Subject: Air-driven exercise glove for the left hand

Hello,

We sell rehabilitation aids online, mostly to people at home after a stroke. We would like an air-driven glove for the left hand, with a controller that stands on the table, to close and open a hand that cannot do it alone. We expect to sell 20,000 sets a year.

One size should fit a medium adult hand with a wrist 150 to 165 mm round, and a helper must be able to put it on while the hand is limp. Each digit has to move a limp finger both ways; count that as 150 g at the fingertip. We want at least 160° of total bend in the three long fingers, 140° in the little finger and 95° in the thumb, with no stroke over 8 s. The user must be able to leave out any digit. If power goes, the hand must be free.

The glove may put 200 g on the hand, and the whole set may weigh 700 g. Keep the controller within 180 x 120 x 65 mm without its air line. It should run 2 hours on a charge, or from a 5 V, 5 W USB supply. Any standard Type-C plug must go in (grip up to 12.35 x 6.5 mm). People will wipe the top with a damp cloth.

Returns eat our margin. Parcels give their contents shocks of 50 g. A 20 N tug on the air line must not pull it out, but it has to come off by hand for packing. The glove should stay airtight for half an hour a day over two years.

We need it under 32 euros ex works. The maker moulds plastics and sews soft goods. His blow moulding line runs only polyethylene-type plastics, and its moulds can have no groove deeper than it is wide.

Regards,
Purchasing

**Design reasoning**

## What a limp finger asks for

150 g is 1.47 N. On a long finger the load sits at the middle of the tip cap, 115 mm from the first section that curls. The worst moment is 1.47 × 0.115 = 0.17 N m, in closing and in opening. The little finger needs 0.14 N m and the thumb 0.12 N m. Opening needs real force, so the drive must push and pull.

## Three choices that set the layout

| Question | Chosen | Alternative at the brief's limits | Why it loses |
|---|---|---|---|
| Where is the air made? | On the table | Pump 80 g, cell 35 g and three valves 45 g on the cuff | 160 g more on a glove of about 170 g; the limit is 200 g |
| What opens the hand? | Vacuum in the same bellows, 0.13 N m | A spring of 0.13 N m in each digit | Closing then needs 0.17 + 0.13 = 0.30 N m, or 162 kPa; the pump stalls at 120 kPa |
| What leaves a digit out? | A hand stopcock in each branch | A solenoid valve per digit, 0.5 W each | With four digits shut off, 4.1 + 2.0 = 6.1 W from a 5 W supply |

The stopcocks also serve the price: they need no wiring and no drive circuit.

## Curl from a bellows over a strip

A bellows lies along the back of each digit, held by the rings of a silicone carrier. The carrier's base strip, 17 x 2.2 mm, resists stretching, so a bellows that lengthens curls the finger and one that shortens straightens it.

- **Force.** The effective diameter is 14.7 mm, so the area is 170 mm². The axis stands 10.9 mm above the middle of the strip. At +100 kPa that gives 17 N and 0.185 N m; at -70 kPa, 12 N and 0.13 N m.
- **Travel.** A 180° curl needs π × 10.9 = 34 mm of extra length on the axis. Six sections share it, 30° each. At the crests, 20.2 mm from the strip's middle, a 14 mm section must open to 24.6 mm. Its four folds hold about 28 mm of wall.
- **Folds.** Crests are 18.6 mm and roots 12.4 mm across, so each fold is 3.1 mm deep. The maker's groove rule then sets the least pitch at 3.1 mm. In a 10 mm section four folds take 12.4 mm, so the end folds nest in dished ring faces. The first and last fold of each bellows still break the rule: they rise 4.5 mm from the 9.6 mm necks within a pitch of 3.1 to 3.5 mm. The necks must step up to 12.4 mm before them.
- **Material.** The folds must bend easily, and the line runs only polyethylene types. I take a soft member of the LDPE family, an EVA copolymer of about 25 MPa, with a 0.4 mm wall. I estimate that the folds still use about 0.1 N m at full curl.
- **Ends.** An HDPE barb and plug are welded into the necks. Their flanges sit behind lips in the carrier, and the rings seal nothing.

Index, middle and ring share one length, so five digits need three bellows moulds and three carrier moulds.

## One pump, two directions, and letting go

One diaphragm pump serves both strokes. Two three-way valves swap its inlet and outlet between hose and room. A third joins the hose to the room whenever it has no power, so pressure and vacuum both let go. A sensor ends each stroke, and a relief valve opens at 110 kPa if the electronics hang.

A two-way stopcock, shut under pressure, would keep its digit clenched. The stopcocks are therefore three-way ones, at some extra cost: turned across, they close the hose and open the digit to the room through a 1.5 mm hole. They hang on soft tubes, with their handles about 14 mm apart. Handles 28 mm long would push the neighbours when turned; these are 12 mm long and clear each other.

## Cloth for a hand that cannot help

The cuff opens under the wrist and laps 28 mm, so the hand is laid in. Each fingertip sits in a pocket 36 mm long. The long fingers also get a band beyond the webs; the little finger's pocket reaches nearly to the web and the thumb's runs past it, so they need none. A 20 mm strap across the palm draws the actuators down on the knuckles. The cloth on the back is 2 mm stretch laminate, which gives the length that a curling finger takes.

## A controller that survives the parcel

At 50 g the 80 g pump pulls with 39 N. Its motor lies in a foam sleeve, squeezed from 30 to 29 mm between cradle and clamp, and ribs 0.6 mm from the pump catch it in a knock. One bar presses the three valves 1 mm into foam pads. The cell stands on edge in a padded pocket.

The top is one closed acrylic sheet over touch springs, so there are no button gaps for water. The hose plug is a bayonet with a 70° turn. A 20 N tug plus 4 N of air thrust puts 24 / 11 mm² = 2.2 MPa of shear on its two ears.

## Making 20,000 sets

| Pieces | Material | Process | What it asks of the shape |
|---|---|---|---|
| Hand back, knuckle panel, wrap, flap, straps, tongue | Fabric | Steel-rule die | Every piece unrolls flat |
| Cuff, pockets, bands | Fabric | Laser | Same; pockets close with two darts |
| Carriers | Silicone, 70 Shore A | Compression moulding | One straight core rod, stripped out past the bore's lips |
| Bellows | LDPE type | Blow moulding | Grooves no deeper than wide |
| Inlet barbs, tip plugs | HDPE | Injection moulding | One core pin each |
| Manifold | PP | Injection moulding | Pins meet in the bar |
| Hose plug, air socket | Acetal | Injection moulding | Parted through the axis |
| Shells | PC-ABS | Injection moulding | Side openings lie on the parting, so no slides |
| Rim, light guide, clamp, valve bar | ABS | Injection moulding | Draft; the rim is painted |
| Face plate | Acrylic | Injection moulding | Gate at the edge, hidden by the rim |
| Face film, diffuser | PET | Die cut | Flat |
| Sleeve; pads | Foam | Sawn from tube; die cut | Plain sections |
| Board; touch springs | FR4; spring steel | Etched and soldered; coiled | Two copper layers |

Pump, valves, stopcocks, tubing, small fittings, cell, sensor, connectors, O-ring, hook tape, thread, screws and feet are bought.

## Hoses, wires, assembly and service

About 1.1 m of 4 mm bore hose runs from the controller to a manifold on the wrist. Four branches and the bar's end feed the five stopcocks. The glove carries no wires. In the case, pump, valves and cell plug into the board, and slack in the leads lets the lid lie open behind the base.

Carriers are sewn on while empty, across the strip between the rings. Each bellows is welded to its barb and plug, leak tested on the bench, and drawn in behind the cap, barb first. Whether it can be pulled out again past the socket's lip, to replace a leaking one, is to be tested. Four screws open the case.

## Check against the brief

| Target | Verdict |
|---|---|
| 150 g at the fingertip | **Missed in opening**: 115 g on the long fingers and 143 g on the little finger at the first curling section; the thumb has only 0.01 N m to spare. Closing gives 0.185 N m against 0.17 when straight, before the glove's own weight, and at full curl the folds leave about 0.085 N m; both have to be worked out for the raised bellows, then tested |
| Bend 160 / 140 / 95° | Shaped for 180 / 160 / 110°; to be tested against fold stiffness |
| Stroke within 8 s | To be tested: about 160 ml of free air, starting from room pressure, takes 3.2 s at 3 l/min, perhaps 7 s as back pressure rises |
| Leave out any digit | Met: each of the five has its own stopcock |
| Free without power | Met: the third valve lets the open digits go, and a shut stopcock has already opened its digit to the room |
| Wrist 150 to 165 mm | Met: cuff about 180 mm round inside, drawn in by its lap, which grows from 28 to about 60 mm at most, of 68 mm under the wrist. The fit of palm and digits on a medium hand is to be tried |
| Limp hand | Cuff and straps open; drawing five tips into pockets to be tested |
| Glove 200 g, set 700 g | Estimated 170 g and 620 g before the bellows are raised; to be weighed |
| 180 x 120 x 65 mm | Met: 162 x 103 x 57 mm with the socket's flange |
| 2 h on a charge | **Missed**: 7.4 Wh / 3.6 W mean = 2.1 h before display and losses, for which 2 h leaves only 0.1 W. The cell must grow from 2 to 2.7 Ah (5 W × 2 h = 10 Wh), and its pocket and weight with it. At the same section it is about 17 mm longer, and the screw bosses at the pocket's ends leave 14 mm, so the layout there has to be worked out |
| 5 V, 5 W | To be tested: 4.1 W for pump and valves in closing, before display and losses |
| Type-C plug | Met: opening 12.8 x 7 mm for a grip of 12.35 x 6.5 mm |
| Wiped top | Met: the face has no opening, and its film bonds it all over |
| 50 g shocks | To be tested. Upward, the cell pulls with 17 N against its pad's friction alone, and the board is 1.4 mm above it; foam must be added between them |
| 20 N tug, off by hand | Bayonet holds: 2.2 MPa, where acetal shears near 50 MPa; a 70° turn by hand frees it; hose grip on its barbs to be tested |
| Two years airtight | To be tested: about 130,000 cycles at 10 s; fold fatigue is not worked out |
| 32 euros | Not costed, which must be done before release; served by one pump, hand stopcocks, shells without slides and flat-cut cloth |
| Mould grooves no deeper than wide | **Missed** at the first and last fold of each bellows; the necks must step up to 12.4 mm before them |

The weak opening cannot stay. Even the pump's stall vacuum of 80 kPa would not reach 0.17 N m, and the strip is estimated to buckle near 16 N. With the hand on its side, the finger's weight no longer loads the curl, but the brief asks for more. The bellows' axis must stand 16 mm above the middle of the strip, not 10.9 mm: 11.9 N × 16 mm = 190 N mm, which leaves 20 N mm for the glove's own weight. The folds then stretch further: at the crests, 25.3 mm from the strip's middle, a 14 mm section must open to 27.2 mm, nearly all of its 28 mm of wall. In the little finger, at 32° a section, it is 28.1 mm, which leaves nothing. The taller carriers may also use up the 30 g that the glove has in hand, so the folds' shape, full curl, stroke time and glove weight have to be worked out again.

To the buyer: the model that follows still has the low bellows, with end folds too deep for the maker's moulds, and the 2 Ah cell, with no foam above it. Please release no glove before the bellows are raised and their necks stepped. The cell holds up only the controller.

design.py (build123d, millimetres) builds the pieces and their assembly, and ends with product, the parts list, where each made piece names the folder of its shop programs. Its other words: bodies: what moves as one, the first standing still; joins: how the copies of a body hold; joints: a tree, each at 0 in the pose drawn; flexible: thin and springy; stops: copies that meet at the end of a range; followers: pushed along until they touch; cables: drawn only; order: each copy with the way it comes from, and how far; show: about six seconds of the product at work; stands: false if it is held, hung or bolted down; mounted: what a wall, door or bench holds; tube: a soft hose that may be pinched shut; in_place: wound, tied or threaded where it sits; limbs: a latch, tab or flap that bends as part of its piece; yearly: how many are made in a year; spec: the ratings, loads, sizes and flows of such a product; turn: leaves its place by turning; drives: what moves each axis; tools: tool points with their payload. Part 1 of 2:

FILE: design.py
"""Pneumatic hand rehabilitation glove, left hand, with its tabletop controller."""

import functools
import math
from typing import NamedTuple

from build123d import *


# ---- Actuators. Along a digit, x runs from root to tip and z = 0 is the back of the cloth.
STRIP_W, STRIP_T, STRIP_EDGE = 17, 2.2, 0.8  # the carrier's base, of 70 Shore A: a tie under pressure, and a strut that bears 12 N under vacuum
AXIS_H = 12  # the bellows' axis above the cloth
ARM = AXIS_H - STRIP_T / 2  # its lever arm about the middle of the strip
RING_L, RING_W, RING_EDGE, MOULD_SEAM = 7.5, 15.6, 2, 0.3
SOCKET_L, ROOT_HOLE, CAP_FOOT = 17, 9, 4  # the strip ends so far under the cap
CAP_L, CAP_LIP, HOLLOW_D, HOLLOW_L, HOLLOW_END_D = 13.5, 2.2, 12, 8.4, 6  # the plug that shuts the bellows is caught behind a lip in the cap
TIP_PLUG_PLAY = 0.4  # round its flange
TIP_FLANGE_D, TIP_NECK_L = HOLLOW_D - 2 * TIP_PLUG_PLAY, CAP_LIP + TIP_PLUG_PLAY
FINGER_NOSE, THUMB_NOSE, NOSE_EDGE = (13.4, 11.4, 0), (12, 11.6, 5), 4  # a cap's end: width, height of its arch's centre and of its chin
CORED_W, CORED_PITCH, CORED_H, CORED_WALL = 3, 7.4, 4, 2  # two pockets under each ring; the strip runs on between and beside them
SHORT, MEDIUM, WIDE, LONG = 10, 11.5, 13, 14  # sections between the rings
# The bellows is blown in one length from EVA of about 25 MPa, which is worked like LDPE
FOLDS, CREST_D, VALLEY_D, CREST_R, VALLEY_R = 4, 18.6, 12.4, 0.25, 0.3  # sharp V folds; the necks under the rings have the valleys' diameter
LEAST_PITCH = (CREST_D - VALLEY_D) / 2
BELLOWS_WALL, CREST_FILL = 0.4, 0.75  # the two flanks run together in each crest
NECK_GROOVE_D, NECK_GROOVE_W = 10.4, 3  # a groove keeps each neck round under vacuum
END_D, RING_GRIP, LEAD_IN = 9.6, 0.2, 0.4  # the necks at root and tip
END_BORE = END_D - 2 * BELLOWS_WALL
ROOT_LIP, FLANGE_D, FLANGE_L, INLET_L, INLET_WALL = 3.9, 12.2, 1.5, 2.4, 1.2  # the inlet barb's flange is caught behind a lip in the socket
BARB_FOOT = ROOT_LIP + FLANGE_L
PRESSURE, VACUUM, STROKE_S = 0.1, 0.07, 5  # N/mm2 at which the sensor ends closing and opening; seconds a stroke
RELIEF_PRESSURE, PUMP_PRESSURE = 0.11, 0.12
PISTON = math.pi / 4 * ((CREST_D + VALLEY_D) / 2 - 2 * BELLOWS_WALL) ** 2  # effective area: half way up the folds' inside


class Digit(NamedTuple):
    root: tuple  # the root end of the bellows' axis, in plan
    heading: float  # to the left of +y
    roll: float  # about its own length, where it lies on the side of the hand
    holder: float  # length of the root socket or ring
    sections: tuple
    nose: tuple
    curl: float  # degrees, shared by all sections but the first: each has 28 of wall, and the back of a full curl takes 20 to 25
    mid_curl: float  # from the root to the middle of its curl
    free: float  # from the root to where its cloth curls with it
    past: float  # how far the cloth runs past the cap


LONG_FINGER = (SOCKET_L, (LONG, MEDIUM, SHORT, SHORT, MEDIUM, LONG, LONG), FINGER_NOSE, 180, 98, 102)
DIGITS = {
    "thumb": Digit((68.5, 60.5), -29.5, 40, RING_L, (SHORT, MEDIUM, MEDIUM, WIDE, LONG), THUMB_NOSE, 110, 64, 71.5, -2),
    "index": Digit((34.5, 75), -3.5, 0, *LONG_FINGER, 3),
    "middle": Digit((16.5, 93), 6, 0, *LONG_FINGER, 0),
    "ring": Digit((-3, 82.5), 14, 0, *LONG_FINGER, 0),
    "little": Digit((-26, 74.5), 24, -25, RING_L, (LONG, SHORT, SHORT, SHORT, MEDIUM, LONG), FINGER_NOSE, 160, 70, 75, 2.5),
}
SIDE_DIGITS = ("thumb", "little")

# ---- Cloth. Across the hand, x runs toward the thumb, y from the cuff's edge, and z = 0 is the inside of the back.
# It is knit-faced foam that stretches both ways: pockets, webs and the back of the hand give the length that a curling finger takes.
# Every piece is cut flat and sewn, and is drawn bent as the hand holds it.
CLOTH, FINGER_W, TIP_R = 2, 27, 11
OVERLOCK_D, OVERLOCK_W = 1.6, 2.2  # the stitched edge, and how far inside it the needle runs
LINING, POCKET_L, POCKET_R, BAND_W, BAND_H, BAND_R = 1.5, 36, 3, 10, 19.5, 9  # the palm side of the fingers
BAND_FOOT, BAND_FOOT_R = 9, 2  # a band's ends are turned in and sewn down
TOE_W, TOE_SHORT, TOE_LEAN, DART = 18, 3.5, 20, 0.8  # a pocket's end, and the two darts that are sewn shut beside it
FINGER_POCKET, THUMB_POCKET = (16.5, 2, 21), (18, 28, -18)  # depth, and how far the left and the right wall lean in
BAND_AT = 112  # along a long finger, beyond its webs; thumb and little finger lie in their pockets nearly to the web, and need no band
HAND_AT, HAND_TURN = (15, 20.5), -10
CUFF_L, PALM_L, SEAM_Y = 37, 62, 99
SIDE_SEAM_H, HAND_H, CUFF_R, PALM_R, RIDGE_R = 22, 36, 10, 12, 4  # depths
CUFF_W, CUFF_LAP = 72, 28  # the cuff opens under the wrist
HAND_SIDES = {"little": (-CUFF_W / 2, -93), "thumb": (CUFF_W / 2, 67)}  # x of each side's outer face, at the cuff and at the seam
WEBS = {"thumb": (92, None), "index": (101, 72), "middle": (89, 83), "ring": (82.5, 102), "little": (None, 83)}  # how far along each digit its left and right web reach
WEB_DIP, THUMB_WEB = 3.5, [(86, 138.5), (77, 131.8), (69, 130), (61, 132), (55.5, 137)]
STRAP_W, STRAP_R, STRAP_LAP, STRAP_GAP, HOOK_L, HOOK_W = 26, 17, (2, 8), 0.1, 18, 24
# The palm strap leaves the back beside the index knuckle, wholly beyond the thumb's crotch, and slants along the crease of the palm
PALM_STRAP_AT, PALM_STRAP_TURN, PALM_STRAP_W = (50, 148), 15, 20
PALM_STRAP_FOOT, PALM_STRAP_R, PALM_STRAP_LAP = 14, 4, (-84, -50)
STITCH_PITCH, STITCH_W, THREAD_W, THREAD_H = 3.6, 4.5, 0.5, 0.25
OVERLOCK_ROWS = [(OVERLOCK_D, 0, -CLOTH / 2), (THREAD_W, OVERLOCK_W, THREAD_W / 2)]  # loops and needle thread: thickness, inset, height
TACK_PITCH, TACK_W, TACK_L, LAP_STITCH_L = 1.6, 6, 4, 26  # along the middle of the wrist strap


# ---- Air line
class AirLine(NamedTuple):
    outside: float
    bore: float
    shank: float  # the barb that fits it
    ridge: float
    passage: float
    grip: float


HOSE = AirLine(6.5, 4, 4.6, 5.2, 2.8, 6.5)  # 4 mm air line
INNER = AirLine(5, 3, 3.6, 4.1, 2, 5)  # 3 mm air line
SENSE = AirLine(4.5, 2.5, 3, 3.4, 1.5, 5)  # 2.5 mm air line
SWELL_L = 1.5  # over which a tube narrows again beyond its barb
BARREL_D, BARREL_LOW, BARREL_HIGH, COLLAR_D, PLUG_D = 10, -6, 7, 11.4, 6.5
HUB_D, HANDLE_L, HANDLE_W, HANDLE_LOW, HANDLE_HIGH = 10.4, 12, 4.2, 9.5, 17  # two handles turned side by side clear each other
COCK_TURN, LUG_ANGLE, LUG_H = 90, 20, 1.2  # the quarter-turn stop
COCK_VENT_D = 1.5  # opens a shut digit to the room; so small that the hose is closed first
COCKS = {  # place in plan, height over the inside of the hand's back, turn, lean toward the thumb
    "thumb": (59.5, 36.5, 2.5, -12, 50),
    "index": (19.5, 40.5, 13.5, -8, -2),
    "middle": (7.5, 40.5, 13.5, -3, -14),
    "ring": (-4.5, 40.5, 13, 1, -24),
    "little": (-17, 40, 10.5, 4, -31),
}
BAR_L, BAR_D, BAR_BORE, BAR_SEAM_D = 42, 6.8, 3.2, 7.1
BRANCH_PITCH, BRANCH_FOOT, BRANCH_NECK_D = 9.7, 5.2, 4.2
STOP_COLLAR_D, STOP_COLLAR_L = 7.4, 1  # at the foot of each barb
MANIFOLD_AT, MANIFOLD_H, MANIFOLD_TURN = (-0.5, 0.5), 12.5, 2.5
COIL_AT, COIL_R, COIL_PITCH, COIL_TURNS = (8, 128), 33, 7, 3.75
SPIGOT_D, SPIGOT_L, GRIP_D, GRIP_L = 6.1, 11, 10, 9  # hose plug
PILOT_RING_D, EAR_SPAN, EAR_W, EAR_PLAY, EAR_IN, EAR_HOME = 7.2, 9.4, 2.2, 0.25, 55, 125  # its bayonet, whose way in lies at one stop and its lock at the other
ORING_BORE, ORING_CORD, ORING_GROOVE, ORING_AT, GLAND_D, SEAL_BORE = 4, 1.5, 2, 8, 4.05, 6.4

CASE_AT = (105, 51)
CASE_L, CASE_W, CASE_R = 160, 103, 34
FOOT_D, FOOT_H, FEET = 12, 3, [(x, y) for x in (-44, 44) for y in (-37, 37)]  # beside the screws, not over them
WALL, RIB, DRAFT, FINE_DRAFT = 2.4, 1.4, 1.5, 0.5
FLOOR_Z, PARTING_Z, DECK_Z, FACE_Z, TOP_Z = FOOT_H + WALL, 44, 52.2, 54.4, 56.6
BASE_EDGE, SHOULDER_EDGE, LIP_H, LIP_T, PLAY = 6, 2.2, 1.6, 1, 0.2
RIM_INSET, RIM_W, RIM_PROUD = 3.4, 2.6, 0.4
DIGIT_W, DIGIT_H, STROKE, STROKE_R, DIGIT_GAP = 40.4, 72.4, 4.4, 0.5, 2.6
FILM_T, FACE_INSET = 0.2, RIM_INSET + RIM_W + PLAY
KEY_X, KEY_PITCH, KEY_D, KEY_R, DISH = 55.5, 23.5, 15, 5, 0.7
KEYS = [(KEY_X, k * KEY_PITCH) for k in (1, 0, -1)]
SPRING_D, SPRING_WIRE, SPRING_HOLE = 9, 0.4, 10.4
SCREW_D, HEAD_D, HEAD_H, PILOT_D, CLEAR_D, BOSS_D, WELL_D = 2.9, 5.5, 2.4, 2.2, 3.3, 6.4, 6.4
CASE_SCREWS, BOSS_MEET_Z = [(x, y) for x in (-56, 56) for y in (-35, 35)], 40
BOARD_T, BOARD_Z, BOARD_HOLE = 1.6, 40.8, 3.2
BOARD_TOP = BOARD_Z + BOARD_T
BOARD_LEFT, BOARD_RIGHT, BOARD_HALF, BOARD_EAR = -46, 64, 41, (50, 30)
BOARD_SCREWS = [(x, side * y) for x, y in ((-40, 27), (43, 35.5)) for side in (-1, 1)]
GUIDE_WALL, GUIDE_OVER, GUIDE_R, DIFFUSER_T = 1.4, 0.9, 4, 0.3  # the wells are wider than the strokes
GUIDE_W, GUIDE_H = (size + 2 * (GUIDE_OVER + GUIDE_WALL) for size in (DIGIT_W, DIGIT_H))
PEG_D, PEG_HOLE, PEGS = 2.4, 2.7, [(-24.5, 0), (24.5, 0)]
USB_X, USB_W, USB_H, USB_L, USB_TAB = 30, 8.94, 3.2, 6.8, 16  # USB Type-C receptacle
USB_MOUTH, USB_OPENING, USB_CORNER = CASE_W / 2 - 1.7, (12.8, 7), 1  # the opening takes the largest grip of a Type-C plug, 12.35 x 6.5
VENTS, VENT_AT, VENT_L, VENT_W, VENT_PITCH = 6, (22, 32), 16, 2, 4.5
PORT_D, PORT_FLANGE_D, PORT_FLANGE, PORT_L = 9.6, 14.4, 1.6, 14.5
PORT_POST_SPAN, PORT_POST_H, PORT_POST_PLAY = 13.2, 4.6, 0.1
PORT_INNER = PORT_FLANGE + WALL + 3 * PLAY
PUMP_Y, PUMP_Z, PUMP_X = -12, 21.5, 38  # the motor's axis, and its face on the pump
MOTOR_D, MOTOR_L, TERMINAL_PITCH, TERMINAL_L = 24.4, 31, 16, 3.5  # 370 can motor
PUMP_DEPTH, PUMP_H, CRANKCASE_Y, HEAD_Y, COVER_T, PUMP_PORT_PITCH = 24, 27, (-26, 8), 24, 3, 15.2
SLEEVE_D, SLEEVE_BORE, SLEEVE_L, SLEEVE_X, PAD_T = 30, 23.6, 22, 22, 4
STOP_L, STOP_H, STOP_Y, STOP_GAP = 10, 10, 4, 0.6  # ribs that catch the pump in a knock
SEAT_D, CRADLE_PITCH, CLAMP_W, CLAMP_L, CLAMP_SPAN = 29, 14, 10, 48, 40  # the seat squeezes the sleeve
VALVES, VALVE_Z = {"closing": (-13, 16, 0), "opening": (-13, 39, 0), "vent": (-25.5, -23, 180)}, PUMP_Z - PUMP_PORT_PITCH / 2  # place and turn
FRAME_L, FRAME_W, FRAME_H, VALVE_HEAD_L, VALVE_HEAD_D = 20, 15, 13, 9, 11  # 0520 solenoid valve
VALVE_BAR_AT, VALVE_BAR_L, VALVE_SCREW_PITCH, VALVE_PAD_T = (-19.5, 8), 75, 39, 3
TEE_Y, TEE_ARM, SENSE_TEE_X, RELIEF_X, RELIEF_D, RELIEF_L = -3.5, 3, -51.5, 12.5, 8, 14
SENSOR_AT, SENSOR_W, SENSOR_H = (-39, 35.5), 7, 3.5  # XGZP6859D
SENSE_LOOP_AT, SENSE_LOOP_R, SENSE_LOOP_Z, SENSE_LOOP_RISE = (-64.5, -2), 9, 10, 7  # slack in its tube
CELL_T, CELL_W, CELL_L, CELL_BOARD, CELL_X, CELL_Y = 10, 34, 52, 4, -44, -34  # size 103450
CELL_PAD_T, CELL_PAD_L, CELL_PAD_H, CELL_PAD_ROOM, CELL_POCKET_H = 2, 40, 12, 1.4, 16
PIN_PITCH, HEADER_W, HEADER_H, MATED_H, PLUG_GRIP, WIRE_D = 2, 4.5, 6, 8, 0.06, 1.2  # JST PH
BEND_R, LOOP_W, LOW_LOOPS, HIGH_LOOPS = 4, 10.5, 26.2, 28.6  # slack in the leads, which reach the lid when it lies open behind the base
VALVE_LOOPS = {"closing": (LOW_LOOPS, -62, -62 - LOOP_W), "opening": (LOW_LOOPS, 2), "vent": (HIGH_LOOPS, -12, 0, -44)}  # a lead's height, and each x at which it turns
HEADERS = {"pump": (-4, 17, 2), "closing valve": (-30, 5.5, 2), "vent valve": (-30, 17, 2), "opening valve": (-30, 28.5, 2), "cell": (31, -36, 3)}

HAND_Z = TOP_Z + RIM_PROUD + 2 * CLOTH + HAND_H
HAND = Pos(*HAND_AT, HAND_Z) * Rot(0, 0, HAND_TURN)
PANEL = Pos(0, 0, HAND_Z) * Rot(0, 0, DIGITS["middle"].heading)
PALM = Pos(*PALM_STRAP_AT, HAND_Z) * Rot(0, 0, PALM_STRAP_TURN)
CASE = Pos(*CASE_AT, 0)
MANIFOLD = Pos(*MANIFOLD_AT, HAND_Z + MANIFOLD_H) * Rot(0, 0, MANIFOLD_TURN)
PORT = CASE * Pos(-CASE_L / 2 - PLAY - PORT_FLANGE, 0, PARTING_Z)
TEE = CASE * Pos(VALVES["vent"][0] - VALVE_HEAD_L / 2, TEE_Y, VALVE_Z)
RISER = Rot(math.degrees(math.atan2(PARTING_Z - VALVE_Z, -VALVES["vent"][1])), 0, 0)  # the sensor's tee and the socket's elbow face each other
SENSE_TEE = CASE * Pos(SENSE_TEE_X, VALVES["vent"][1], VALVE_Z) * RISER * Rot(0, 0, 180)
SOCKET_ELBOW = CASE * Pos(SENSE_TEE_X, 0, PARTING_Z) * RISER * Rot(0, 0, 180)
VALVE_ELBOW = CASE * Pos(VALVES["closing"][0] + VALVE_HEAD_L / 2, TEE_Y, VALVE_Z) * Rot(0, 0, 90)
RELIEF = CASE * Pos(RELIEF_X, VALVES["closing"][1], VALVE_Z)
SENSOR = CASE * Pos(*SENSOR_AT, BOARD_Z)
FROM_FLOOR = (Align.CENTER, Align.CENTER, Align.MIN)


# ---------------------------------------------------------------- geometry that several pieces share
def point(place, x=0, y=0, z=0):
    return (place * Pos(x, y, z)).position


def way(place, x=0, y=0, z=0):
    return point(place, x, y, z) - place.position


def ridge_line(name):
    """How far to the left of a side digit's middle the plane of its cloth meets the back of the hand."""
    roll = DIGITS[name].roll
    return math.copysign(FINGER_W / 2, roll) + RIDGE_R * math.tan(math.radians(roll / 2))


def digit_place(name):
    """A side digit leans about that line."""
    d, roll = DIGITS[name], math.radians(DIGITS[name].roll)
    edge = ridge_line(name) * math.cos(roll) + (CLOTH + AXIS_H) * math.sin(roll)
    return Pos(*d.root, HAND_Z) * Rot(0, 0, 90 + d.heading) * Pos(0, edge) * Rot(d.roll, 0, 0) * Pos(0, -ridge_line(name), CLOTH)


def cock_place(name):
    x, y, z, turn, lean = COCKS[name]
    return Pos(x, y, HAND_Z + z) * Rot(0, 0, turn) * Rot(0, lean, 0)


def starts(name):
    """Where each section of a digit begins."""
    d = DIGITS[name]
    return [d.holder + sum(d.sections[:k]) + k * RING_L for k in range(len(d.sections))]


def ends(name):
    """Where each section ends: at a ring, and the last at the cap."""
    return [start + length for start, length in zip(starts(name), DIGITS[name].sections)]


def cloth_end(name):
    return ends(name)[-1] + CAP_L + DIGITS[name].past


def shifted(points, gaps):
    """A polyline with each of its legs moved to the left by its gap."""
    legs = [(Vector(b) - Vector(a)).normalized() for a, b in zip(points, points[1:])]
    sides = [Vector(-leg.Y, leg.X) * gap for leg, gap in zip(legs, gaps)]
    moved = [Vector(points[0]) + sides[0]]
    for k, corner in enumerate(points[1:-1]):
        run = (sides[k + 1] - sides[k]).cross(legs[k + 1]).Z / legs[k].cross(legs[k + 1]).Z
        moved.append(Vector(corner) + sides[k] + legs[k] * run)
    return [(p.X, p.Y) for p in (*moved, Vector(points[-1]) + sides[-1])]


def rounded(points, radii):
    """A polygon with a radius, or 0, at each corner."""
    with BuildSketch() as shape:
        turning = sum(a[0] * b[1] - a[1] * b[0] for a, b in zip(points, [*points[1:], points[0]]))
        Polygon(*(points if turning > 0 else points[::-1]), align=None)
        for corner, radius in zip(points, radii):
            if radius:
                fillet(shape.vertices().sort_by_distance(corner)[0], radius)
    return shape.sketch


def turned(outline, radii=()):
    """A round body about x from its outline (x, diameter), and the radii of its corners."""
    with BuildPart() as body:
        with BuildSketch():
            add(rounded([(x, d / 2) for x, d in outline], radii))
        revolve(axis=Axis.X)
    return body.part


def turned_round(circles):
    """A round body about x, whose outline runs clockwise round circles (x, y, radius): hollow where the radius is negative, and sharp where it is 0."""
    flanks = []
    for (x0, y0, r0), (x1, y1, r1) in zip(circles, circles[1:] + circles[:1]):
        run = Vector(x1 - x0, y1 - y0)
        side = run.normalized().rotate(Axis.Z, math.degrees(math.acos((r0 - r1) / run.length)))
        flanks.append(Edge.make_line(Vector(x0, y0) + side * r0, Vector(x1, y1) + side * r1))
    turns = [Edge.make_tangent_arc(before @ 1, before % 1, after @ 0) for before, after, (_, _, r) in zip(flanks, flanks[1:], circles[1:]) if r]
    with BuildPart() as body:
        with BuildSketch():
            make_face(flanks + turns)
        revolve(axis=Axis.X)
    return body.part


def rod(d, start, end):
    return turned([(start, 0), (end, 0), (end, d), (start, d)])


def barb(line, sunk=0):
    """A solid hose barb along +x, its shank carried back into what it stands on."""
    return turned([(-sunk, 0), (line.grip, 0), (line.grip, line.shank - 0.2), (line.grip / 2, line.ridge), (line.grip / 2, line.shank), (-sunk, line.shank)])


def folded(inside, radii, thickness, width):
    """A band about y, laid clockwise round the polyline (x, z)."""
    outside = shifted(inside, [thickness] * len(inside))
    with BuildPart() as band:
        with BuildSketch(Plane.XZ):
            add(rounded([*inside, *outside[::-1]], [0, *radii, 0, 0, *(r + thickness for r in radii[::-1]), 0]))
        extrude(amount=width / 2, both=True)
    return band.part


# ---------------------------------------------------------------- cloth
def skin(form, *cut_along):
    """The faces of a form that cloth lies on: all but those that face these ways."""
    return Shell([face for face in form.faces() if all(face.normal_at().dot(Vector(side)) < 0.999 for side in cut_along)])


def side_x(name, y):
    """The outer face of one side of the hand."""
    cuff, seam = HAND_SIDES[name]
    return cuff + (seam - cuff) * (y - CUFF_L) / (SEAM_Y - CUFF_L)


def slope(name):
    """The inner face of the cloth under a side digit."""
    place = HAND.inverse() * digit_place(name)
    return Plane(point(place, z=-CLOTH), way(place, 1), way(place, z=1))


def on_slope(name, y, x=None):
    """(x, z) of that face in a section of the hand: at x, or on its ridge."""
    at, up = slope(name).origin, slope(name).z_dir
    ridge = at.X + (at.Z * up.Z - (y - at.Y) * up.Y) / up.X
    return (ridge, 0) if x is None else (x, (ridge - x) * up.X / up.Z)


def make_hand_back():
    """It flares from the cuff to the knuckles, and bends down twice on each side: at the ridge beside the digit, and at the shoulder."""
    with BuildPart() as form:
        with BuildSketch(Plane.XY.offset(-SIDE_SEAM_H)):
            add(rounded([(side_x(name, y), y) for name, y in (("little", SEAM_Y), ("little", CUFF_L), ("thumb", CUFF_L), ("thumb", SEAM_Y))], ()))
        extrude(amount=SIDE_SEAM_H + CLOTH)
        for name in SIDE_DIGITS:
            split(bisect_by=slope(name).offset(CLOTH), keep=Keep.BOTTOM)
        for pair, radius in ((slice(4, 6), RIDGE_R), (slice(2, 4), CUFF_R)):  # of the edges that run its length, from below
            lengthwise = form.edges().filter_by(lambda edge: edge.bounding_box().size.Y > SEAM_Y - CUFF_L - 1)
            fillet(lengthwise.sort_by(Axis.Z)[pair], radius + CLOTH)
    with BuildPart() as back:
        add(Solid.thicken(skin(form.part, (0, 1, 0), (0, -1, 0), (0, 0, -1)), -CLOTH))
    return back.part


def cuff_line():
    """From its inner end under the wrist, over the back, and under again onto that end."""
    side, inner = CUFF_W / 2 - CLOTH, CLOTH + STRAP_GAP - HAND_H
    back = [on_slope("little", CUFF_L, -side), on_slope("little", CUFF_L), on_slope("thumb", CUFF_L), on_slope("thumb", CUFF_L, side)]
    return [(CUFF_LAP / 2, inner), (-side, inner), *back, (side, -HAND_H), (-CUFF_LAP / 2, -HAND_H)], [CUFF_R, CUFF_R, RIDGE_R, RIDGE_R, CUFF_R, CUFF_R]


def make_cuff():
    """It opens flat, so that a limp hand is laid in; the strap holds it shut."""
    return folded(*cuff_line(), CLOTH, CUFF_L)


def heel_flap(name, depth):
    """Sewn to one side of the hand's back and to one end of the cuff, and so deep under the heel of the hand."""
    end = -math.copysign(CUFF_LAP / 2, HAND_SIDES[name][0])
    with BuildPart() as form:
        with BuildSketch(Plane.XY.offset(-SIDE_SEAM_H)):
            add(rounded([(end, CUFF_L), (side_x(name, CUFF_L), CUFF_L), (side_x(name, PALM_L), PALM_L), (end, PALM_L)], [0, 0, 0, PALM_R]))
        extrude(amount=SIDE_SEAM_H - depth)
        fillet(form.edges().sort_by_distance((side_x(name, (CUFF_L + PALM_L) / 2), (CUFF_L + PALM_L) / 2, -depth))[0], CUFF_R + CLOTH)
    outside = form.faces().sort_by(lambda face: face.center().X * end)[:2] + form.faces().sort_by(Axis.Z)[:1]
    with BuildPart() as flap:
        add(Solid.thicken(Shell(outside), -CLOTH))
    return flap.part


def make_palm_wrap():
    return heel_flap("thumb", HAND_H + CLOTH)


def make_wrist_flap():
    """It lies inside the wrap."""
    return heel_flap("little", HAND_H - STRAP_GAP)


def fold_line(name, share):
    """A line along the bend beside a digit, from the digit's edge (0) to the flat of the hand (1): its place in the blank, and as worn."""
    roll = DIGITS[name].roll
    centre = PANEL.inverse() * digit_place(name) * Pos(0, math.copysign(FINGER_W / 2, roll), -CLOTH - RIDGE_R)
    flat, worn = (centre * Rot(-roll * part, 0, 0) * Pos(0, 0, RIDGE_R) for part in (1, share))
    return flat * Pos(0, (share - 1) * math.radians(roll) * (RIDGE_R + CLOTH / 2)), worn


def in_blank(name, x, y):
    """A point of a digit's cloth, as the panel is cut."""
    p = point(fold_line(name, 0)[0], x, y - math.copysign(FINGER_W / 2, DIGITS[name].roll))
    return Vector(p.X, p.Y)


def seam_end(name):
    """The seam between black and blue, in the blank: from the flat of the hand, over the bend, to a side digit's outer edge."""
    line = []
    for share, y in ((1, 0), (0, 0), (0, -math.copysign(FINGER_W, DIGITS[name].roll))):
        flat, worn = fold_line(name, share)
        place = HAND.inverse() * PANEL * worn
        p = point(flat, max((SEAM_Y - point(place, 0, y, z).Y) / way(place, 1).Y for z in (0, CLOTH)), y)
        line.append(Vector(p.X, p.Y))
    return line


def web_line(name, neighbour):
    """From a digit's left edge, without a corner, into the right edge of the next."""
    start, end = in_blank(name, WEBS[name][0], FINGER_W / 2), in_blank(neighbour, WEBS[neighbour][1], -FINGER_W / 2)
    down, up = in_blank(name, 0, 0) - in_blank(name, 1, 0), in_blank(neighbour, 1, 0) - in_blank(neighbour, 0, 0)
    if name == "thumb":
        return Spline(start, *(point(PANEL.inverse(), *p, HAND_Z) for p in THUMB_WEB), end, tangents=(down, up))
    return Bezier(start, start + down * WEB_DIP * 4 / 3, end - up * WEB_DIP * 4 / 3, end)


def panel_blank():
    names, half = list(DIGITS), FINGER_W / 2
    with BuildSketch() as blank:
        with BuildLine():
            seam = [*seam_end("little")[::-1], *seam_end("thumb")]
            Polyline(*seam)
            webs = [web_line(*pair) for pair in zip(names, names[1:])]
            for name, right, left in zip(names, [seam[-1], *(web @ 1 for web in webs)], [*(web @ 0 for web in webs), seam[0]]):
                FilletPolyline(right, in_blank(name, cloth_end(name), -half), in_blank(name, cloth_end(name), half), left, radius=TIP_R)
        make_face()
    return blank.sketch


def make_knuckle_panel():
    """The blue back, with all five digits, in one piece. Thumb and little finger are bent down over the sides of the hand."""
    flat = panel_blank().face()
    with BuildPart() as panel:
        for name in SIDE_DIGITS:
            for share in (0, 0.25, 1):
                line, worn = fold_line(name, share)
                cut = Plane(line.position, z_dir=way(line, y=1))
                flap, flat = sorted(flat.split(cut, Keep.BOTH), key=lambda face: face.area)
                if not share:
                    extrude(worn * line.inverse() * flap, CLOTH, dir=way(worn, z=1))
                chord = line.inverse() * min(flat.edges(), key=lambda edge: abs(cut.to_local_coords(edge.center()).Z))
                with BuildSketch(worn * Plane.XZ.location):
                    with Locations((chord.center().X, CLOTH / 2)):
                        Rectangle(chord.length, CLOTH)
            loft()
        extrude(flat, CLOTH, dir=(0, 0, 1))
    return panel.part


def pocket_form(depth, left, right, inset=0):
    """The room for a fingertip, about the end of the digit's cloth. It narrows to the toe."""
    mouth, toe = FINGER_W / 2 - LINING - inset, TOE_W / 2 - LINING - inset
    taper = math.degrees(math.atan((mouth - toe) / (POCKET_L - TOE_SHORT)))
    with BuildPart() as form:
        with Locations((-POCKET_L, 0, 0)):
            Box(POCKET_L, 2 * FINGER_W, depth, align=(Align.MIN, Align.CENTER, Align.MAX))
        for side, lean in ((1, left), (-1, right)):
            wall = Pos(-POCKET_L, side * mouth) * Rot(0, 0, -side * taper) * Rot(-side * (90 + lean), 0, 0)
            split(bisect_by=Plane(wall), keep=Keep.BOTTOM)
        split(bisect_by=Plane(Pos(-TOE_SHORT, 0) * Rot(0, 90 + TOE_LEAN, 0)), keep=Keep.BOTTOM)
        fillet(form.faces().sort_by(Axis.Z)[0].edges().sort_by(Axis.X)[1:], POCKET_R)
    return form.part


def pocket(size):
    """Takes a digit's whole end joint. Two walls and a toe turn up from the pad, and are sewn to the back."""
    sleeve, toe = (skin(pocket_form(*size, inset), (0, 0, 1), (-1, 0, 0)).faces() for inset in (0, DART))
    ahead = lambda face: face.normal_at().X > 0.4
    turn, end = toe.filter_by(ahead).sort_by(Axis.Z)
    root = turn.edges().sort_by(Axis.Z)[0]
    with BuildPart() as part:
        add(Solid.thicken(Shell(sleeve.filter_by(ahead, reverse=True)), LINING))
        with BuildSketch(Plane.YZ.offset(root.center().X)):
            with Locations((root.center().Y, root.center().Z - LINING / 2)):
                Rectangle(root.length, LINING)
        revolve(axis=Axis(root.center() + (0, 0, POCKET_R), (0, -1, 0)), revolution_arc=90 - TOE_LEAN)
        extrude(end, LINING)
    return part.part


def make_fingertip_pocket():
    return pocket(FINGER_POCKET)


def make_thumb_pocket():
    return pocket(THUMB_POCKET)


def band_line():
    half = FINGER_W / 2 - LINING
    side = [(half - BAND_FOOT, -LINING), (half, -LINING), (half, -BAND_H)]
    return side + [(-x, z) for x, z in side[::-1]], [BAND_FOOT_R, BAND_R, BAND_R, BAND_FOOT_R]


def make_finger_band():
    return folded(*band_line(), LINING, BAND_W)


def strap_line():
    """From its sewn end on the back, once round the cuff, and up over the hook tape onto itself."""
    left, right, low, lap = -CUFF_W / 2, CUFF_W / 2, -HAND_H - CLOTH, 2 * CLOTH + STRAP_GAP
    line = [(STRAP_LAP[0], CLOTH), (right, CLOTH), (right, low), (left, low), (left, lap), (STRAP_LAP[1], lap)]
    return line, [STRAP_R, CUFF_R + CLOTH, CUFF_R + CLOTH, STRAP_R]


def make_wrist_strap():
    return folded(*strap_line(), CLOTH, STRAP_W)


def palm_strap_line():
    """From under the index knuckle, across the palm, and onto the hook tape of the tongue: it draws the actuators down on the knuckles."""
    low = -SIDE_SEAM_H - 2 * CLOTH - STRAP_GAP
    return [(-PALM_STRAP_FOOT, -CLOTH), (0, -CLOTH), (0, low), (PALM_STRAP_LAP[0], low)], [PALM_STRAP_R, PALM_R]


def make_palm_strap():
    return folded(*palm_strap_line(), CLOTH, PALM_STRAP_W)


def make_palm_tongue():
    """Its slanted end is sewn to the edge of the hand's back, below the little finger."""
    start, end = (point(PALM.inverse() * HAND, side_x("little", y), y) for y in (CUFF_L, SEAM_Y))
    half = PALM_STRAP_W / 2
    slant = [(start.X + (y - start.Y) * (end.X - start.X) / (end.Y - start.Y), y) for y in (half, -half)]
    with BuildPart() as tongue:
        with BuildSketch():
            add(rounded([*slant, (PALM_STRAP_LAP[1], -half), (PALM_STRAP_LAP[1], half)], [0, 0, PALM_STRAP_R, PALM_STRAP_R]))
        extrude(amount=-CLOTH)
    return tongue.part


def make_hook_tape():
    with BuildPart() as tape:
        Box(HOOK_L, HOOK_W, CLOTH + STRAP_GAP, align=FROM_FLOOR)
    return tape.part


def zigzag(left, right, pitch, width, below=0.5):
    """A row of stitches along x, with so much of its width below the line."""
    turns = [(left + k * pitch / 2, width * (k % 2 - below)) for k in range(int(2 * (right - left) / pitch))]
    with BuildPart() as thread:
        with BuildSketch():
            add(rounded(turns + [(x, y - THREAD_W * math.hypot(1, 2 * width / pitch)) for x, y in turns[::-1]], ()))
        extrude(amount=THREAD_H)
    return thread.part


def make_seam_thread():
    """Across the back of the hand."""
    return zigzag(on_slope("little", SEAM_Y)[0], on_slope("thumb", SEAM_Y)[0] + STITCH_PITCH, STITCH_PITCH, STITCH_W, 0.3)


def make_side_thread():
    """The same seam, on down each side of the hand."""
    return zigzag(0, FINGER_W, STITCH_PITCH, STITCH_W)


def side_seam_place(name):
    (flat, worn), (_, inner, outer) = fold_line(name, 0), seam_end(name)
    return PANEL * worn * flat.inverse() * Plane(inner, x_dir=outer - inner).offset(CLOTH).location


def make_strap_thread():
    return zigzag(-LAP_STITCH_L, 0, STITCH_PITCH, STITCH_W, 0.3)


def make_tack_thread():
    """The bar tack that holds the wrist strap's inner end."""
    return zigzag(0, TACK_L, TACK_PITCH, TACK_W, 0.2)


# ---------------------------------------------------------------- actuators
def arch(width, height, foot=0):
    with BuildSketch() as shape:
        with BuildLine():
            Polyline((-width / 2, height), (-width / 2, foot), (width / 2, foot), (width / 2, height))
            ThreePointArc((width / 2, height), (0, height + width / 2), (-width / 2, height))
        make_face()
    return shape.sketch


def holder(length):
    """A ring or socket before it is bored, with the mould's seam along its crown."""
    with BuildPart() as block:
        extrude(Plane.YZ * arch(RING_W, AXIS_H), amount=length, dir=(1, 0, 0))
        fillet([e for face in block.faces().filter_by(Axis.X) for e in face.edges() if e.center().Z > 0], RING_EDGE)
        with Locations((0, 0, AXIS_H + RING_W / 2)):
            add(rod(MOULD_SEAM, RING_EDGE, length - RING_EDGE), rotation=(180, 0, 0))
    return block.part


def strip(start, end):
    with BuildPart() as part:
        with Locations((start, 0, 0)):
            Box(end - start, STRIP_W, STRIP_T, align=(Align.MIN, Align.CENTER, Align.MIN))
        fillet(part.edges().filter_by(Axis.X).group_by(Axis.Z)[-1], STRIP_EDGE)
    return part.part


def crests(name):
    """Where the folds of each section stand, and their pitch."""
    for start, end in zip(starts(name), ends(name)):
        pitch = max((end - start) / FOLDS, LEAST_PITCH)
        yield [(start + end) / 2 + (k - (FOLDS - 1) / 2) * pitch for k in range(FOLDS)], pitch


def fold_rooms(name):
    """Each ring is dished to the flank of the fold beside it, which is also its lead-in."""
    rooms, rim, necks = [], CREST_D + 2 * LEAD_IN, [END_D, *[VALLEY_D] * (len(ends(name)) - 1), END_D]
    for start, end, (row, pitch), before, after in zip(starts(name), ends(name), crests(name), necks, necks[1:]):
        low, high = min(row[0] - pitch / 2, start - LEAD_IN), max(row[-1] + pitch / 2, end + LEAD_IN)
        rooms.append(turned([(low, 0), (high, 0), (high, after - 2 * RING_GRIP), (row[-1] + CREST_R, rim), (row[0] - CREST_R, rim), (low, before - 2 * RING_GRIP)]))
    return rooms


def carrier_bore(name, start=0):
    """The way of the tube, the groove that holds the barb's flange both ways, the rings' bore, and the cap's lip and hollow."""
    back, front, groove = DIGITS[name].holder - BARB_FOOT, DIGITS[name].holder - ROOT_LIP, FLANGE_D + RING_GRIP
    first, cap, lip, bore = DIGITS[name].holder + SHORT / 2, ends(name)[-1], END_D - RING_GRIP, VALLEY_D - RING_GRIP
    socket = [(start, 0), (start, ROOT_HOLE), (back, ROOT_HOLE), (back, groove), (front, groove), (front, lip), (first, lip), (first + 1, bore)]
    hollow = [(-SHORT / 2, bore), (1 - SHORT / 2, lip), (CAP_LIP, lip), (CAP_LIP, HOLLOW_D), (TIP_NECK_L + FLANGE_L, HOLLOW_D), (HOLLOW_L, HOLLOW_END_D), (HOLLOW_L, 0)]
    return turned(socket + [(cap + x, d) for x, d in hollow])


def carrier_pockets(name):
    *rings, cap = ends(name)
    with BuildPart() as pockets:
        with BuildSketch():
            for start, length in ((0, DIGITS[name].holder), *((x, RING_L) for x in rings), (cap, CAP_L - CORED_WALL)):
                with Locations((start + length / 2, 0)), GridLocations(0, CORED_PITCH, 1, 2):
                    RectangleRounded(length - 2 * CORED_WALL, CORED_W, 1)
        extrude(amount=CORED_H)
    return pockets.part


def tip_cap(width, height, chin):
    """It draws in from the rings' arch to a round nose."""
    crown = AXIS_H + RING_W / 2
    fall = math.degrees(math.atan((crown - height - width / 2) / CAP_L))
    with BuildPart() as cap:
        loft([Plane.YZ * arch(RING_W, AXIS_H), Plane.YZ.offset(CAP_L) * arch(width, height, chin)], ruled=True)
        for k, radius in ((-1, NOSE_EDGE), (0, RING_EDGE / 2)):
            fillet([e for e in cap.faces().sort_by(Axis.X)[k].edges() if e.center().Z > 1], radius)
        with Locations(Pos(0, 0, crown) * Rot(0, fall, 0)):
            add(rod(MOULD_SEAM, RING_EDGE, CAP_L - NOSE_EDGE), rotation=(180, 0, 0))
    return cap.part


def carrier(name):
    """Root socket, rings and cap on one unbroken strip."""
    *rings, cap = ends(name)
    with BuildPart() as part:
        add([strip(0, cap + CAP_FOOT), holder(DIGITS[name].holder)])
        with Locations(*((x, 0, 0) for x in rings)):
            add(holder(RING_L))
        with Locations((cap, 0, 0)):
            add(tip_cap(*DIGITS[name].nose))
        add(carrier_pockets(name), mode=Mode.SUBTRACT)
        with Locations((0, 0, AXIS_H)):
            add(carrier_bore(name), mode=Mode.SUBTRACT)
            add(fold_rooms(name), mode=Mode.SUBTRACT)
    return part.part


def make_finger_carrier():
    return carrier("index")


def make_little_carrier():
    return carrier("little")


def make_thumb_carrier():
    return carrier("thumb")


def bellows_folds(name, inside=False):
    """The outside or the inside of a bellows as circles, from root to tip."""
    wall, fill, tip = (BELLOWS_WALL, CREST_FILL, 0) if inside else (0, 0, CREST_R)
    valley = lambda x, d=VALLEY_D: (x, d / 2 + VALLEY_R, -VALLEY_R - wall)
    crest = lambda x: (x, CREST_D / 2 - fill - tip, tip)
    shoulder = lambda x: (x, VALLEY_D / 2 - BELLOWS_WALL, BELLOWS_WALL - wall)
    circles, cap = [], ends(name)[-1]
    for start, (row, pitch) in zip(starts(name), crests(name)):
        neck = start - RING_L / 2
        groove = [shoulder(neck - NECK_GROOVE_W / 2), valley(neck, NECK_GROOVE_D), shoulder(neck + NECK_GROOVE_W / 2)]
        circles += [*groove, valley(row[0] - pitch / 2)] if circles else [valley(row[0] - pitch / 2, END_D)]
        circles += [circle for x in row for circle in (crest(x), valley(x + pitch / 2))]
    return [(DIGITS[name].holder - ROOT_LIP, END_D / 2 - wall, 0), *circles[:-1], valley(cap, END_D), (cap + TIP_NECK_L, END_D / 2 - wall, 0)]


def bellows(name):
    """One tube, with a neck at each end."""
    return turned_round([*bellows_folds(name), *((x, y, -r) for x, y, r in bellows_folds(name, True)[::-1])])


def make_finger_bellows():
    return bellows("index")


def make_little_bellows():
    return bellows("little")


def make_thumb_bellows():
    return bellows("thumb")


def inlet_bore(start, end):
    cup = END_BORE - 2 * INLET_WALL
    outline = [(FLANGE_L + 0.1, cup - 0.2), (FLANGE_L, HOSE.passage), (-HOSE.grip, HOSE.passage - 0.2), (start, HOSE.passage - 0.2), (start, 0), (end, 0), (end, cup), (FLANGE_L + INLET_L, cup)]
    return turned(outline, [INLET_WALL / 2])


def make_inlet_barb():
    """About the foot of its barb. The bellows' neck is welded onto the spigot, and the flange's bevel leads it through the rings."""
    end = FLANGE_L + INLET_L
    with BuildPart() as inlet:
        add(turned([(0, 0), (end, 0), (end - 0.1, END_BORE - 2 * LEAD_IN), (end - 2 * LEAD_IN, END_BORE), (FLANGE_L, END_BORE), (FLANGE_L, FLANGE_D),
                    (FLANGE_L - LEAD_IN, FLANGE_D), (0.1, END_BORE), (0, HOSE.shank)]))
        add(barb(HOSE), rotation=(0, 0, 180))
        add(inlet_bore(-2 * HOSE.grip, 2 * end), mode=Mode.SUBTRACT)
    return inlet.part


def tip_plug_hollow(start):
    cup = END_BORE - 2 * INLET_WALL
    return turned([(start, 0), (0, 0), (0, cup - 0.2), (-INLET_L, cup), (start, cup)], [0, 0, INLET_WALL / 2])


def make_tip_plug():
    """About the face of its flange. It is welded into the bellows' far neck, and pulls on the cap under vacuum."""
    with BuildPart() as plug:
        add(turned([(-INLET_L, 0), (FLANGE_L, 0), (FLANGE_L, END_BORE), (LEAD_IN, TIP_FLANGE_D), (0, TIP_FLANGE_D), (0, END_BORE),
                    (2 * LEAD_IN - INLET_L, END_BORE), (0.1 - INLET_L, END_BORE - 2 * LEAD_IN)]))
        add(tip_plug_hollow(-2 * INLET_L), mode=Mode.SUBTRACT)
    return plug.part


# ---------------------------------------------------------------- air line
def sector(start, angle, inner):
    """A part of the stopcock's collar, seen from above."""
    with BuildSketch() as shape:
        Circle(COLLAR_D / 2)
        Circle(inner / 2, mode=Mode.SUBTRACT)
        fan = [Vector(2 * COLLAR_D, 0).rotate(Axis.Z, start + angle * k / 2) for k in range(3)]
        Polygon((0, 0), *fan, align=None, mode=Mode.INTERSECT)
    return shape.sketch


def make_cock_body():
    """Air passes along y, with the digit at +y and the vent at -x, and the plug stands along z."""
    with BuildPart() as body:
        add(turned([(BARREL_LOW, 0), (BARREL_HIGH, 0), (BARREL_HIGH, COLLAR_D), (BARREL_HIGH - 2, COLLAR_D), (BARREL_HIGH - 2.7, BARREL_D), (BARREL_LOW + 0.6, BARREL_D), (BARREL_LOW, BARREL_D - 1.2)]), rotation=(0, -90, 0))
        with PolarLocations(BARREL_D / 2, 2, 90):
            add(barb(HOSE, 1))
        Cylinder(PLUG_D / 2 + 0.03, 2 * HANDLE_HIGH, mode=Mode.SUBTRACT)
        Cylinder(HOSE.passage / 2, 2 * (BARREL_D + HOSE.grip), rotation=(90, 0, 0), mode=Mode.SUBTRACT)
        add(rod(COCK_VENT_D, -BARREL_D, 0), mode=Mode.SUBTRACT)
        extrude(Pos(0, 0, BARREL_HIGH) * sector(0, COCK_TURN + LUG_ANGLE, PLUG_D + 2), amount=-LUG_H, mode=Mode.SUBTRACT)
    return body.part


def make_cock_plug():
    """Open when the handle lies along the tube; turned across, its side bore joins the digit to the vent. The bead at its foot snaps through the body."""
    foot, seat = BARREL_LOW - 0.05, BARREL_HIGH + 0.05
    with BuildPart() as plug:
        with BuildSketch(Plane.XY.offset(HANDLE_LOW)):
            SlotOverall(HANDLE_L, HANDLE_W, rotation=90)
        extrude(amount=HANDLE_HIGH - HANDLE_LOW)
        fillet(plug.faces().sort_by(Axis.Z)[-1].edges(), 0.8)
        add(turned([(foot - 1.2, 0), (HANDLE_LOW, 0), (HANDLE_LOW, HUB_D), (seat, HUB_D), (seat, PLUG_D), (foot, PLUG_D), (foot, PLUG_D + 0.9), (foot - 1.2, PLUG_D - 0.6)]), rotation=(0, -90, 0))
        extrude(Pos(0, 0, seat) * sector(0, LUG_ANGLE, PLUG_D + 2.2), amount=0.1 - LUG_H)
        Cylinder(HOSE.passage / 2, 2 * PLUG_D, rotation=(90, 0, 0), mode=Mode.SUBTRACT)
        add(rod(COCK_VENT_D, 0, PLUG_D), mode=Mode.SUBTRACT)
    return plug.part


def branch_places():
    return [Pos((1.5 - k) * BRANCH_PITCH, BRANCH_FOOT) * Rot(0, 0, 90) for k in range(4)]  # index to little finger


def bar_pin(end):
    """The bore of one half of the manifold, with its draft."""
    tip = BAR_L / 2 + HOSE.grip
    return turned([(0, 0), (end, 0), (end, BAR_BORE), (tip, BAR_BORE), (0, BAR_BORE - 0.5)])


def branch_pin(end):
    return turned([(-BRANCH_FOOT, 0), (end, 0), (end, HOSE.passage - 0.2), (HOSE.grip, HOSE.passage - 0.2), (-BRANCH_FOOT, HOSE.passage - 0.4)])


def make_manifold():
    with BuildPart() as manifold:
        add(rod(BAR_D, -BAR_L / 2, BAR_L / 2))
        add(rod(BAR_SEAM_D, -MOULD_SEAM / 2, MOULD_SEAM / 2))
        with PolarLocations(BAR_L / 2, 2):
            add([rod(STOP_COLLAR_D, -STOP_COLLAR_L, 0), barb(HOSE)])
        with Locations(*branch_places()):
            add([rod(BRANCH_NECK_D, -BRANCH_FOOT, 0), rod(STOP_COLLAR_D, -STOP_COLLAR_L, 0), barb(HOSE)])
            add(branch_pin(HOSE.grip + 1), mode=Mode.SUBTRACT)
        with PolarLocations(0, 2):
            add(bar_pin(BAR_L), mode=Mode.SUBTRACT)
    return manifold.part


def plug_bore(start, end):
    tail = -GRIP_L - HOSE.grip
    return turned([(start, 0), (end, 0), (end, HOSE.passage - 0.6), (SPIGOT_L, HOSE.passage - 0.6), (tail, HOSE.passage - 0.1), (start, HOSE.passage - 0.1)])


def make_hose_plug():
    """The spigot points along +x from its shoulder; its two ears lock behind the socket's flange, and three ribs give the fingers a hold."""
    near, far, ears = ORING_AT - ORING_GROOVE / 2, ORING_AT + ORING_GROOVE / 2, PORT_INNER - EAR_PLAY
    with BuildPart() as plug:
        add(turned([(-GRIP_L, 0), (SPIGOT_L, 0), (SPIGOT_L, SPIGOT_D - 1), (SPIGOT_L - 0.5, SPIGOT_D), (far, SPIGOT_D), (far, GLAND_D), (near, GLAND_D), (near, SPIGOT_D), (-GRIP_L, SPIGOT_D)]))
        add(rod(PILOT_RING_D, 0, ears))
        with BuildSketch(Plane.YZ.offset(ears)):
            RectangleRounded(EAR_SPAN, EAR_W, 0.5)
        extrude(amount=PORT_FLANGE + EAR_PLAY - ears)
        with Locations(*((-k * (GRIP_L - 1.8) / 2, 0, 0) for k in range(3))):
            add(rod(GRIP_D, -1.8, 0))
        with Locations(Pos(-GRIP_L, 0) * Rot(0, 0, 180)):
            add(barb(HOSE))
        add(plug_bore(-2 * GRIP_L, 2 * SPIGOT_L), mode=Mode.SUBTRACT)
    return plug.part


def make_plug_seal():
    with BuildPart() as seal:
        Torus((ORING_BORE + ORING_CORD) / 2, ORING_CORD / 2)
    return seal.part

def port_bore(start, end):
    """A wide mouth with the way in for the plug's ears, a cone that leads the O-ring in, and the bore that it seals in."""
    mouth, depth = PILOT_RING_D + 0.3, SPIGOT_L + 1.5
    with BuildPart() as bore:
        add(turned([(start, 0), (end, 0), (end, INNER.passage), (PORT_L + INNER.grip, INNER.passage), (depth, INNER.passage + 0.2), (depth, SEAL_BORE),
                    (PORT_INNER + PORT_FLANGE, SEAL_BORE), (PORT_INNER, mouth), (0, mouth + 0.1), (start, mouth + 0.1)]))
        with BuildSketch(Plane.YZ.offset(start)):
            RectangleRounded(EAR_SPAN + 2 * EAR_PLAY, EAR_W + 2 * EAR_PLAY, 0.5, rotation=EAR_IN)
        extrude(amount=PORT_FLANGE - start)
    return bore.part


def port_posts(play=0):
    """Square, in notches of both shells, so that the socket can't turn in the wall."""
    with BuildSketch() as posts:
        Rectangle(PORT_POST_SPAN + 2 * play, PORT_POST_H + 2 * play)
    return Plane.YZ * posts.sketch


def make_air_socket():
    """Its two flanges straddle the case wall, where the shells meet; the plug's ears turn between them until they meet the two posts."""
    flange = [(0, 0), (PORT_FLANGE, 0), (PORT_FLANGE, PILOT_RING_D), (PORT_FLANGE - 0.1, PORT_FLANGE_D), (0.1, PORT_FLANGE_D), (0, PILOT_RING_D)]
    with BuildPart() as socket:
        extrude(port_posts(), amount=PORT_INNER + PORT_FLANGE / 2, dir=(1, 0, 0))
        with Locations((0, 0, 0), (PORT_INNER, 0, 0)):
            add(turned(flange))
        add(rod(PORT_D, PORT_INNER + PORT_FLANGE / 2, PORT_L))
        with Locations((PORT_L, 0, 0)):
            add(barb(INNER))
        add(port_bore(-1, 2 * PORT_L), mode=Mode.SUBTRACT)
    return socket.part


def tube_path(line, start, end, *via):
    """Straight over both barbs, and in two easy arcs from each point to the next; about the foot of the first barb."""
    straight, end = line.grip + SWELL_L, start.inverse() * end
    spots = [Vector(straight, 0, 0), *(point(start.inverse(), *p) for p in via), point(end, straight)]
    ways = [Vector(1, 0, 0), *(((b - a).normalized() + (c - b).normalized()).normalized() for a, b, c in zip(spots, spots[1:], spots[2:])), way(end, -1)]
    with BuildLine() as path:
        if not via and (spots[1] - spots[0]).cross(ways[0]).length < 0.001:
            Line((0, 0, 0), end.position)
        else:
            Line((0, 0, 0), spots[0])
            for a, b, out, into in zip(spots, spots[1:], ways, ways[1:]):
                run, ahead = b - a, (b - a).dot(out + into)
                tangent = run.length ** 2 / (ahead + math.sqrt(ahead ** 2 + 2 * (1 - out.dot(into)) * run.length ** 2))
                first = TangentArc(a, (a + b + (out - into) * tangent) / 2, tangent=out)
                TangentArc(first @ 1, b, tangent=first % 1)
            Line(spots[-1], end.position)
    return path.wire()


def tube(line, start, end, *via):
    """A length of air line as it lies, swollen over the barbs at its ends. Each barb points along its +x."""
    stretch, reach = line.ridge - line.bore, line.grip + SWELL_L - 0.1
    with BuildPart() as part:
        with BuildSketch(Plane.YZ):
            Circle(line.outside / 2)
            Circle(line.bore / 2, mode=Mode.SUBTRACT)
        sweep(path=tube_path(line, start, end, *via))
        with Locations(Location(), start.inverse() * end):
            add(turned([(0, line.ridge), (reach, line.ridge), (reach, line.outside - 0.02), (line.grip / 2, line.outside + stretch), (0, line.outside + stretch / 2)]))
            add(turned([(0, 0), (reach, 0), (reach, line.bore - 0.02), (line.grip, line.shank - 0.1), (line.grip / 2, line.ridge - 0.1), (line.grip / 2 - 1, line.shank - 0.1), (0, line.shank - 0.1)]), mode=Mode.SUBTRACT)
    return part.part


def inlet_place(name):
    return digit_place(name) * Pos(DIGITS[name].holder - BARB_FOOT, 0, AXIS_H)


def valve_place(name):
    x, y, turn = VALVES[name]
    return Pos(x, y, VALVE_Z) * Rot(0, 0, turn)


def valve_port(name, port):
    x, y, turn = {"common": (VALVE_HEAD_L, 0, 0), "closed": (VALVE_HEAD_L / 2, -VALVE_HEAD_D / 2, -90), "open": (-FRAME_L, 0, 180)}[port]
    return CASE * valve_place(name) * Pos(x, y) * Rot(0, 0, turn)


def arm(tee, turn):
    return tee * Rot(0, 0, turn) * Pos(TEE_ARM, 0)


def pump_port(up):
    return Pos(PUMP_X - 3, (CRANKCASE_Y[1] + HEAD_Y) / 2, PUMP_Z + up * PUMP_PORT_PITCH / 2) * Rot(0, 0, 180)


def helix(middle, radius, low, pitch, turns):
    """Points that climb clockwise from the side toward -x."""
    steps = [k / 8 for k in range(round(8 * turns) + 1)]
    return [(middle[0] - radius * math.cos(2 * math.pi * t), middle[1] + radius * math.sin(2 * math.pi * t), low + pitch * t) for t in steps]


def sensor_points():
    return [point(CASE, *at) for at in ((-72, -14, 11), *helix(SENSE_LOOP_AT, SENSE_LOOP_R, SENSE_LOOP_Z, SENSE_LOOP_RISE, 1), (-67, 12, 20), (-47, 30, 20.8))]


def hose_points():
    """Down from the manifold, round the coil on the table, and up to the plug."""
    top, low = HAND_Z + MANIFOLD_H, HOSE.outside / 2
    coil = helix(COIL_AT, COIL_R, low + 0.3, COIL_PITCH, COIL_TURNS)
    return [(-46, -4, top - 11), (-43, -8, top - 42), (-24, 0, 38), (-10, 22, 13), (-13, 55, low + 1.6), (-22, 95, low + 0.3), *coil, (-9, 86, 34), (-15, 71, 39), (-9, 57, 42.5)]


TURNED = Rot(0, 0, 180)
UP_COCK, DOWN_COCK = (Rot(0, 0, turn) * Pos(BARREL_D / 2, 0) for turn in (90, -90))
SENSOR_PORT = Pos(0, 0, -SENSOR_H) * Rot(0, 90, 0)
# Closing: all three valves are energised; the pump draws room air and feeds the hose. Opening: only the vent valve is, and the pump empties the hose into the room.
# Without power the vent valve's spring joins the hose to the room, so that pressure and vacuum both let go.
TUBES = {  # name: size, the barbs at its two ends, points on its way
    **{f"{name.title()} tube": (HOSE, inlet_place(name) * TURNED, cock_place(name) * UP_COCK) for name in DIGITS},
    **{f"{name.title()} link": (HOSE, MANIFOLD * branch, cock_place(name) * DOWN_COCK) for name, branch in zip(list(DIGITS)[1:], branch_places())},
    "Thumb link": (HOSE, MANIFOLD * Pos(BAR_L / 2, 0), cock_place("thumb") * DOWN_COCK, (47, 6.5, HAND_Z + 10)),
    "Main hose": (HOSE, MANIFOLD * Pos(-BAR_L / 2, 0) * TURNED, PORT * Pos(-GRIP_L, 0) * TURNED, *hose_points()),
    "Outlet tube": (INNER, CASE * pump_port(-1), arm(RELIEF, 0)),
    "Relief tube": (INNER, arm(RELIEF, 180), valve_port("closing", "common")),
    "Inlet tube": (INNER, CASE * pump_port(1), valve_port("opening", "common")),
    "Pressure tube": (INNER, arm(VALVE_ELBOW, 90), arm(TEE, 0)),
    "Vacuum tube": (INNER, valve_port("opening", "open"), arm(TEE, 180), point(CASE, -54, 17, VALVE_Z)),
    "Tee tube": (INNER, arm(TEE, -90), valve_port("vent", "closed")),  # a second one joins the closing valve to its elbow
    "Vent tube": (INNER, valve_port("vent", "common"), arm(SENSE_TEE, 180)),
    "Riser tube": (INNER, arm(SENSE_TEE, -90), arm(SOCKET_ELBOW, 90)),
    "Socket tube": (INNER, arm(SOCKET_ELBOW, 0), PORT * Pos(PORT_L, 0)),
    "Sensor tube": (SENSE, arm(SENSE_TEE, 0), SENSOR * SENSOR_PORT, *sensor_points()),
}


def make_tube(name):
    return tube(*TUBES[name])


# ---------------------------------------------------------------- controller
def slab(inset, z0, z1, draft=DRAFT):
    """The case's outline, so far inside at z0, drawn in on its way to z1."""
    with BuildPart() as block:
        with BuildSketch(Plane.XY.offset(z0)):
            RectangleRounded(CASE_L - 2 * inset, CASE_W - 2 * inset, CASE_R - inset)
        extrude(amount=z1 - z0, taper=draft)
    return block.part


def tub(inset, z, radius):
    """From the parting to a rounded floor or roof at z."""
    with BuildPart() as block:
        add(slab(inset, PARTING_Z, z))
        fillet(block.faces().filter_by(Axis.Z).sort_by_distance((0, 0, z))[0].edges(), radius)
    return block.part


def post(d, z0, z1):
    """A drafted boss or core pin from z0 to its free end, d across, at z1."""
    return Rot(0, -90, 0) * turned([(z0, 0), (z1, 0), (z1, d), (z0, d + 2 * abs(z1 - z0) * math.tan(math.radians(FINE_DRAFT)))])


def rib(length, width, z0, z1, draft=FINE_DRAFT):
    with BuildPart() as part:
        with BuildSketch(Plane.XY.offset(z0)):
            Rectangle(length, width)
        extrude(amount=z1 - z0, taper=draft)
    return part.part


def wall_openings(over=1):
    """For the air socket and the USB receptacle; each shell has half of both."""
    port = Pos(-CASE_L / 2 - over, 0, PARTING_Z)
    with BuildPart() as openings:
        extrude(port * port_posts(PORT_POST_PLAY), amount=over + WALL + 1, dir=(1, 0, 0))
        with Locations(port):
            add(rod(PORT_D + 2 * PLAY, 0, over + WALL + 1))
        with BuildSketch(Plane.XZ.offset(-CASE_W / 2 - over)):
            with Locations((USB_X, PARTING_Z)):
                RectangleRounded(*USB_OPENING, USB_CORNER)
        extrude(amount=over + WALL + 1)
    return openings.part
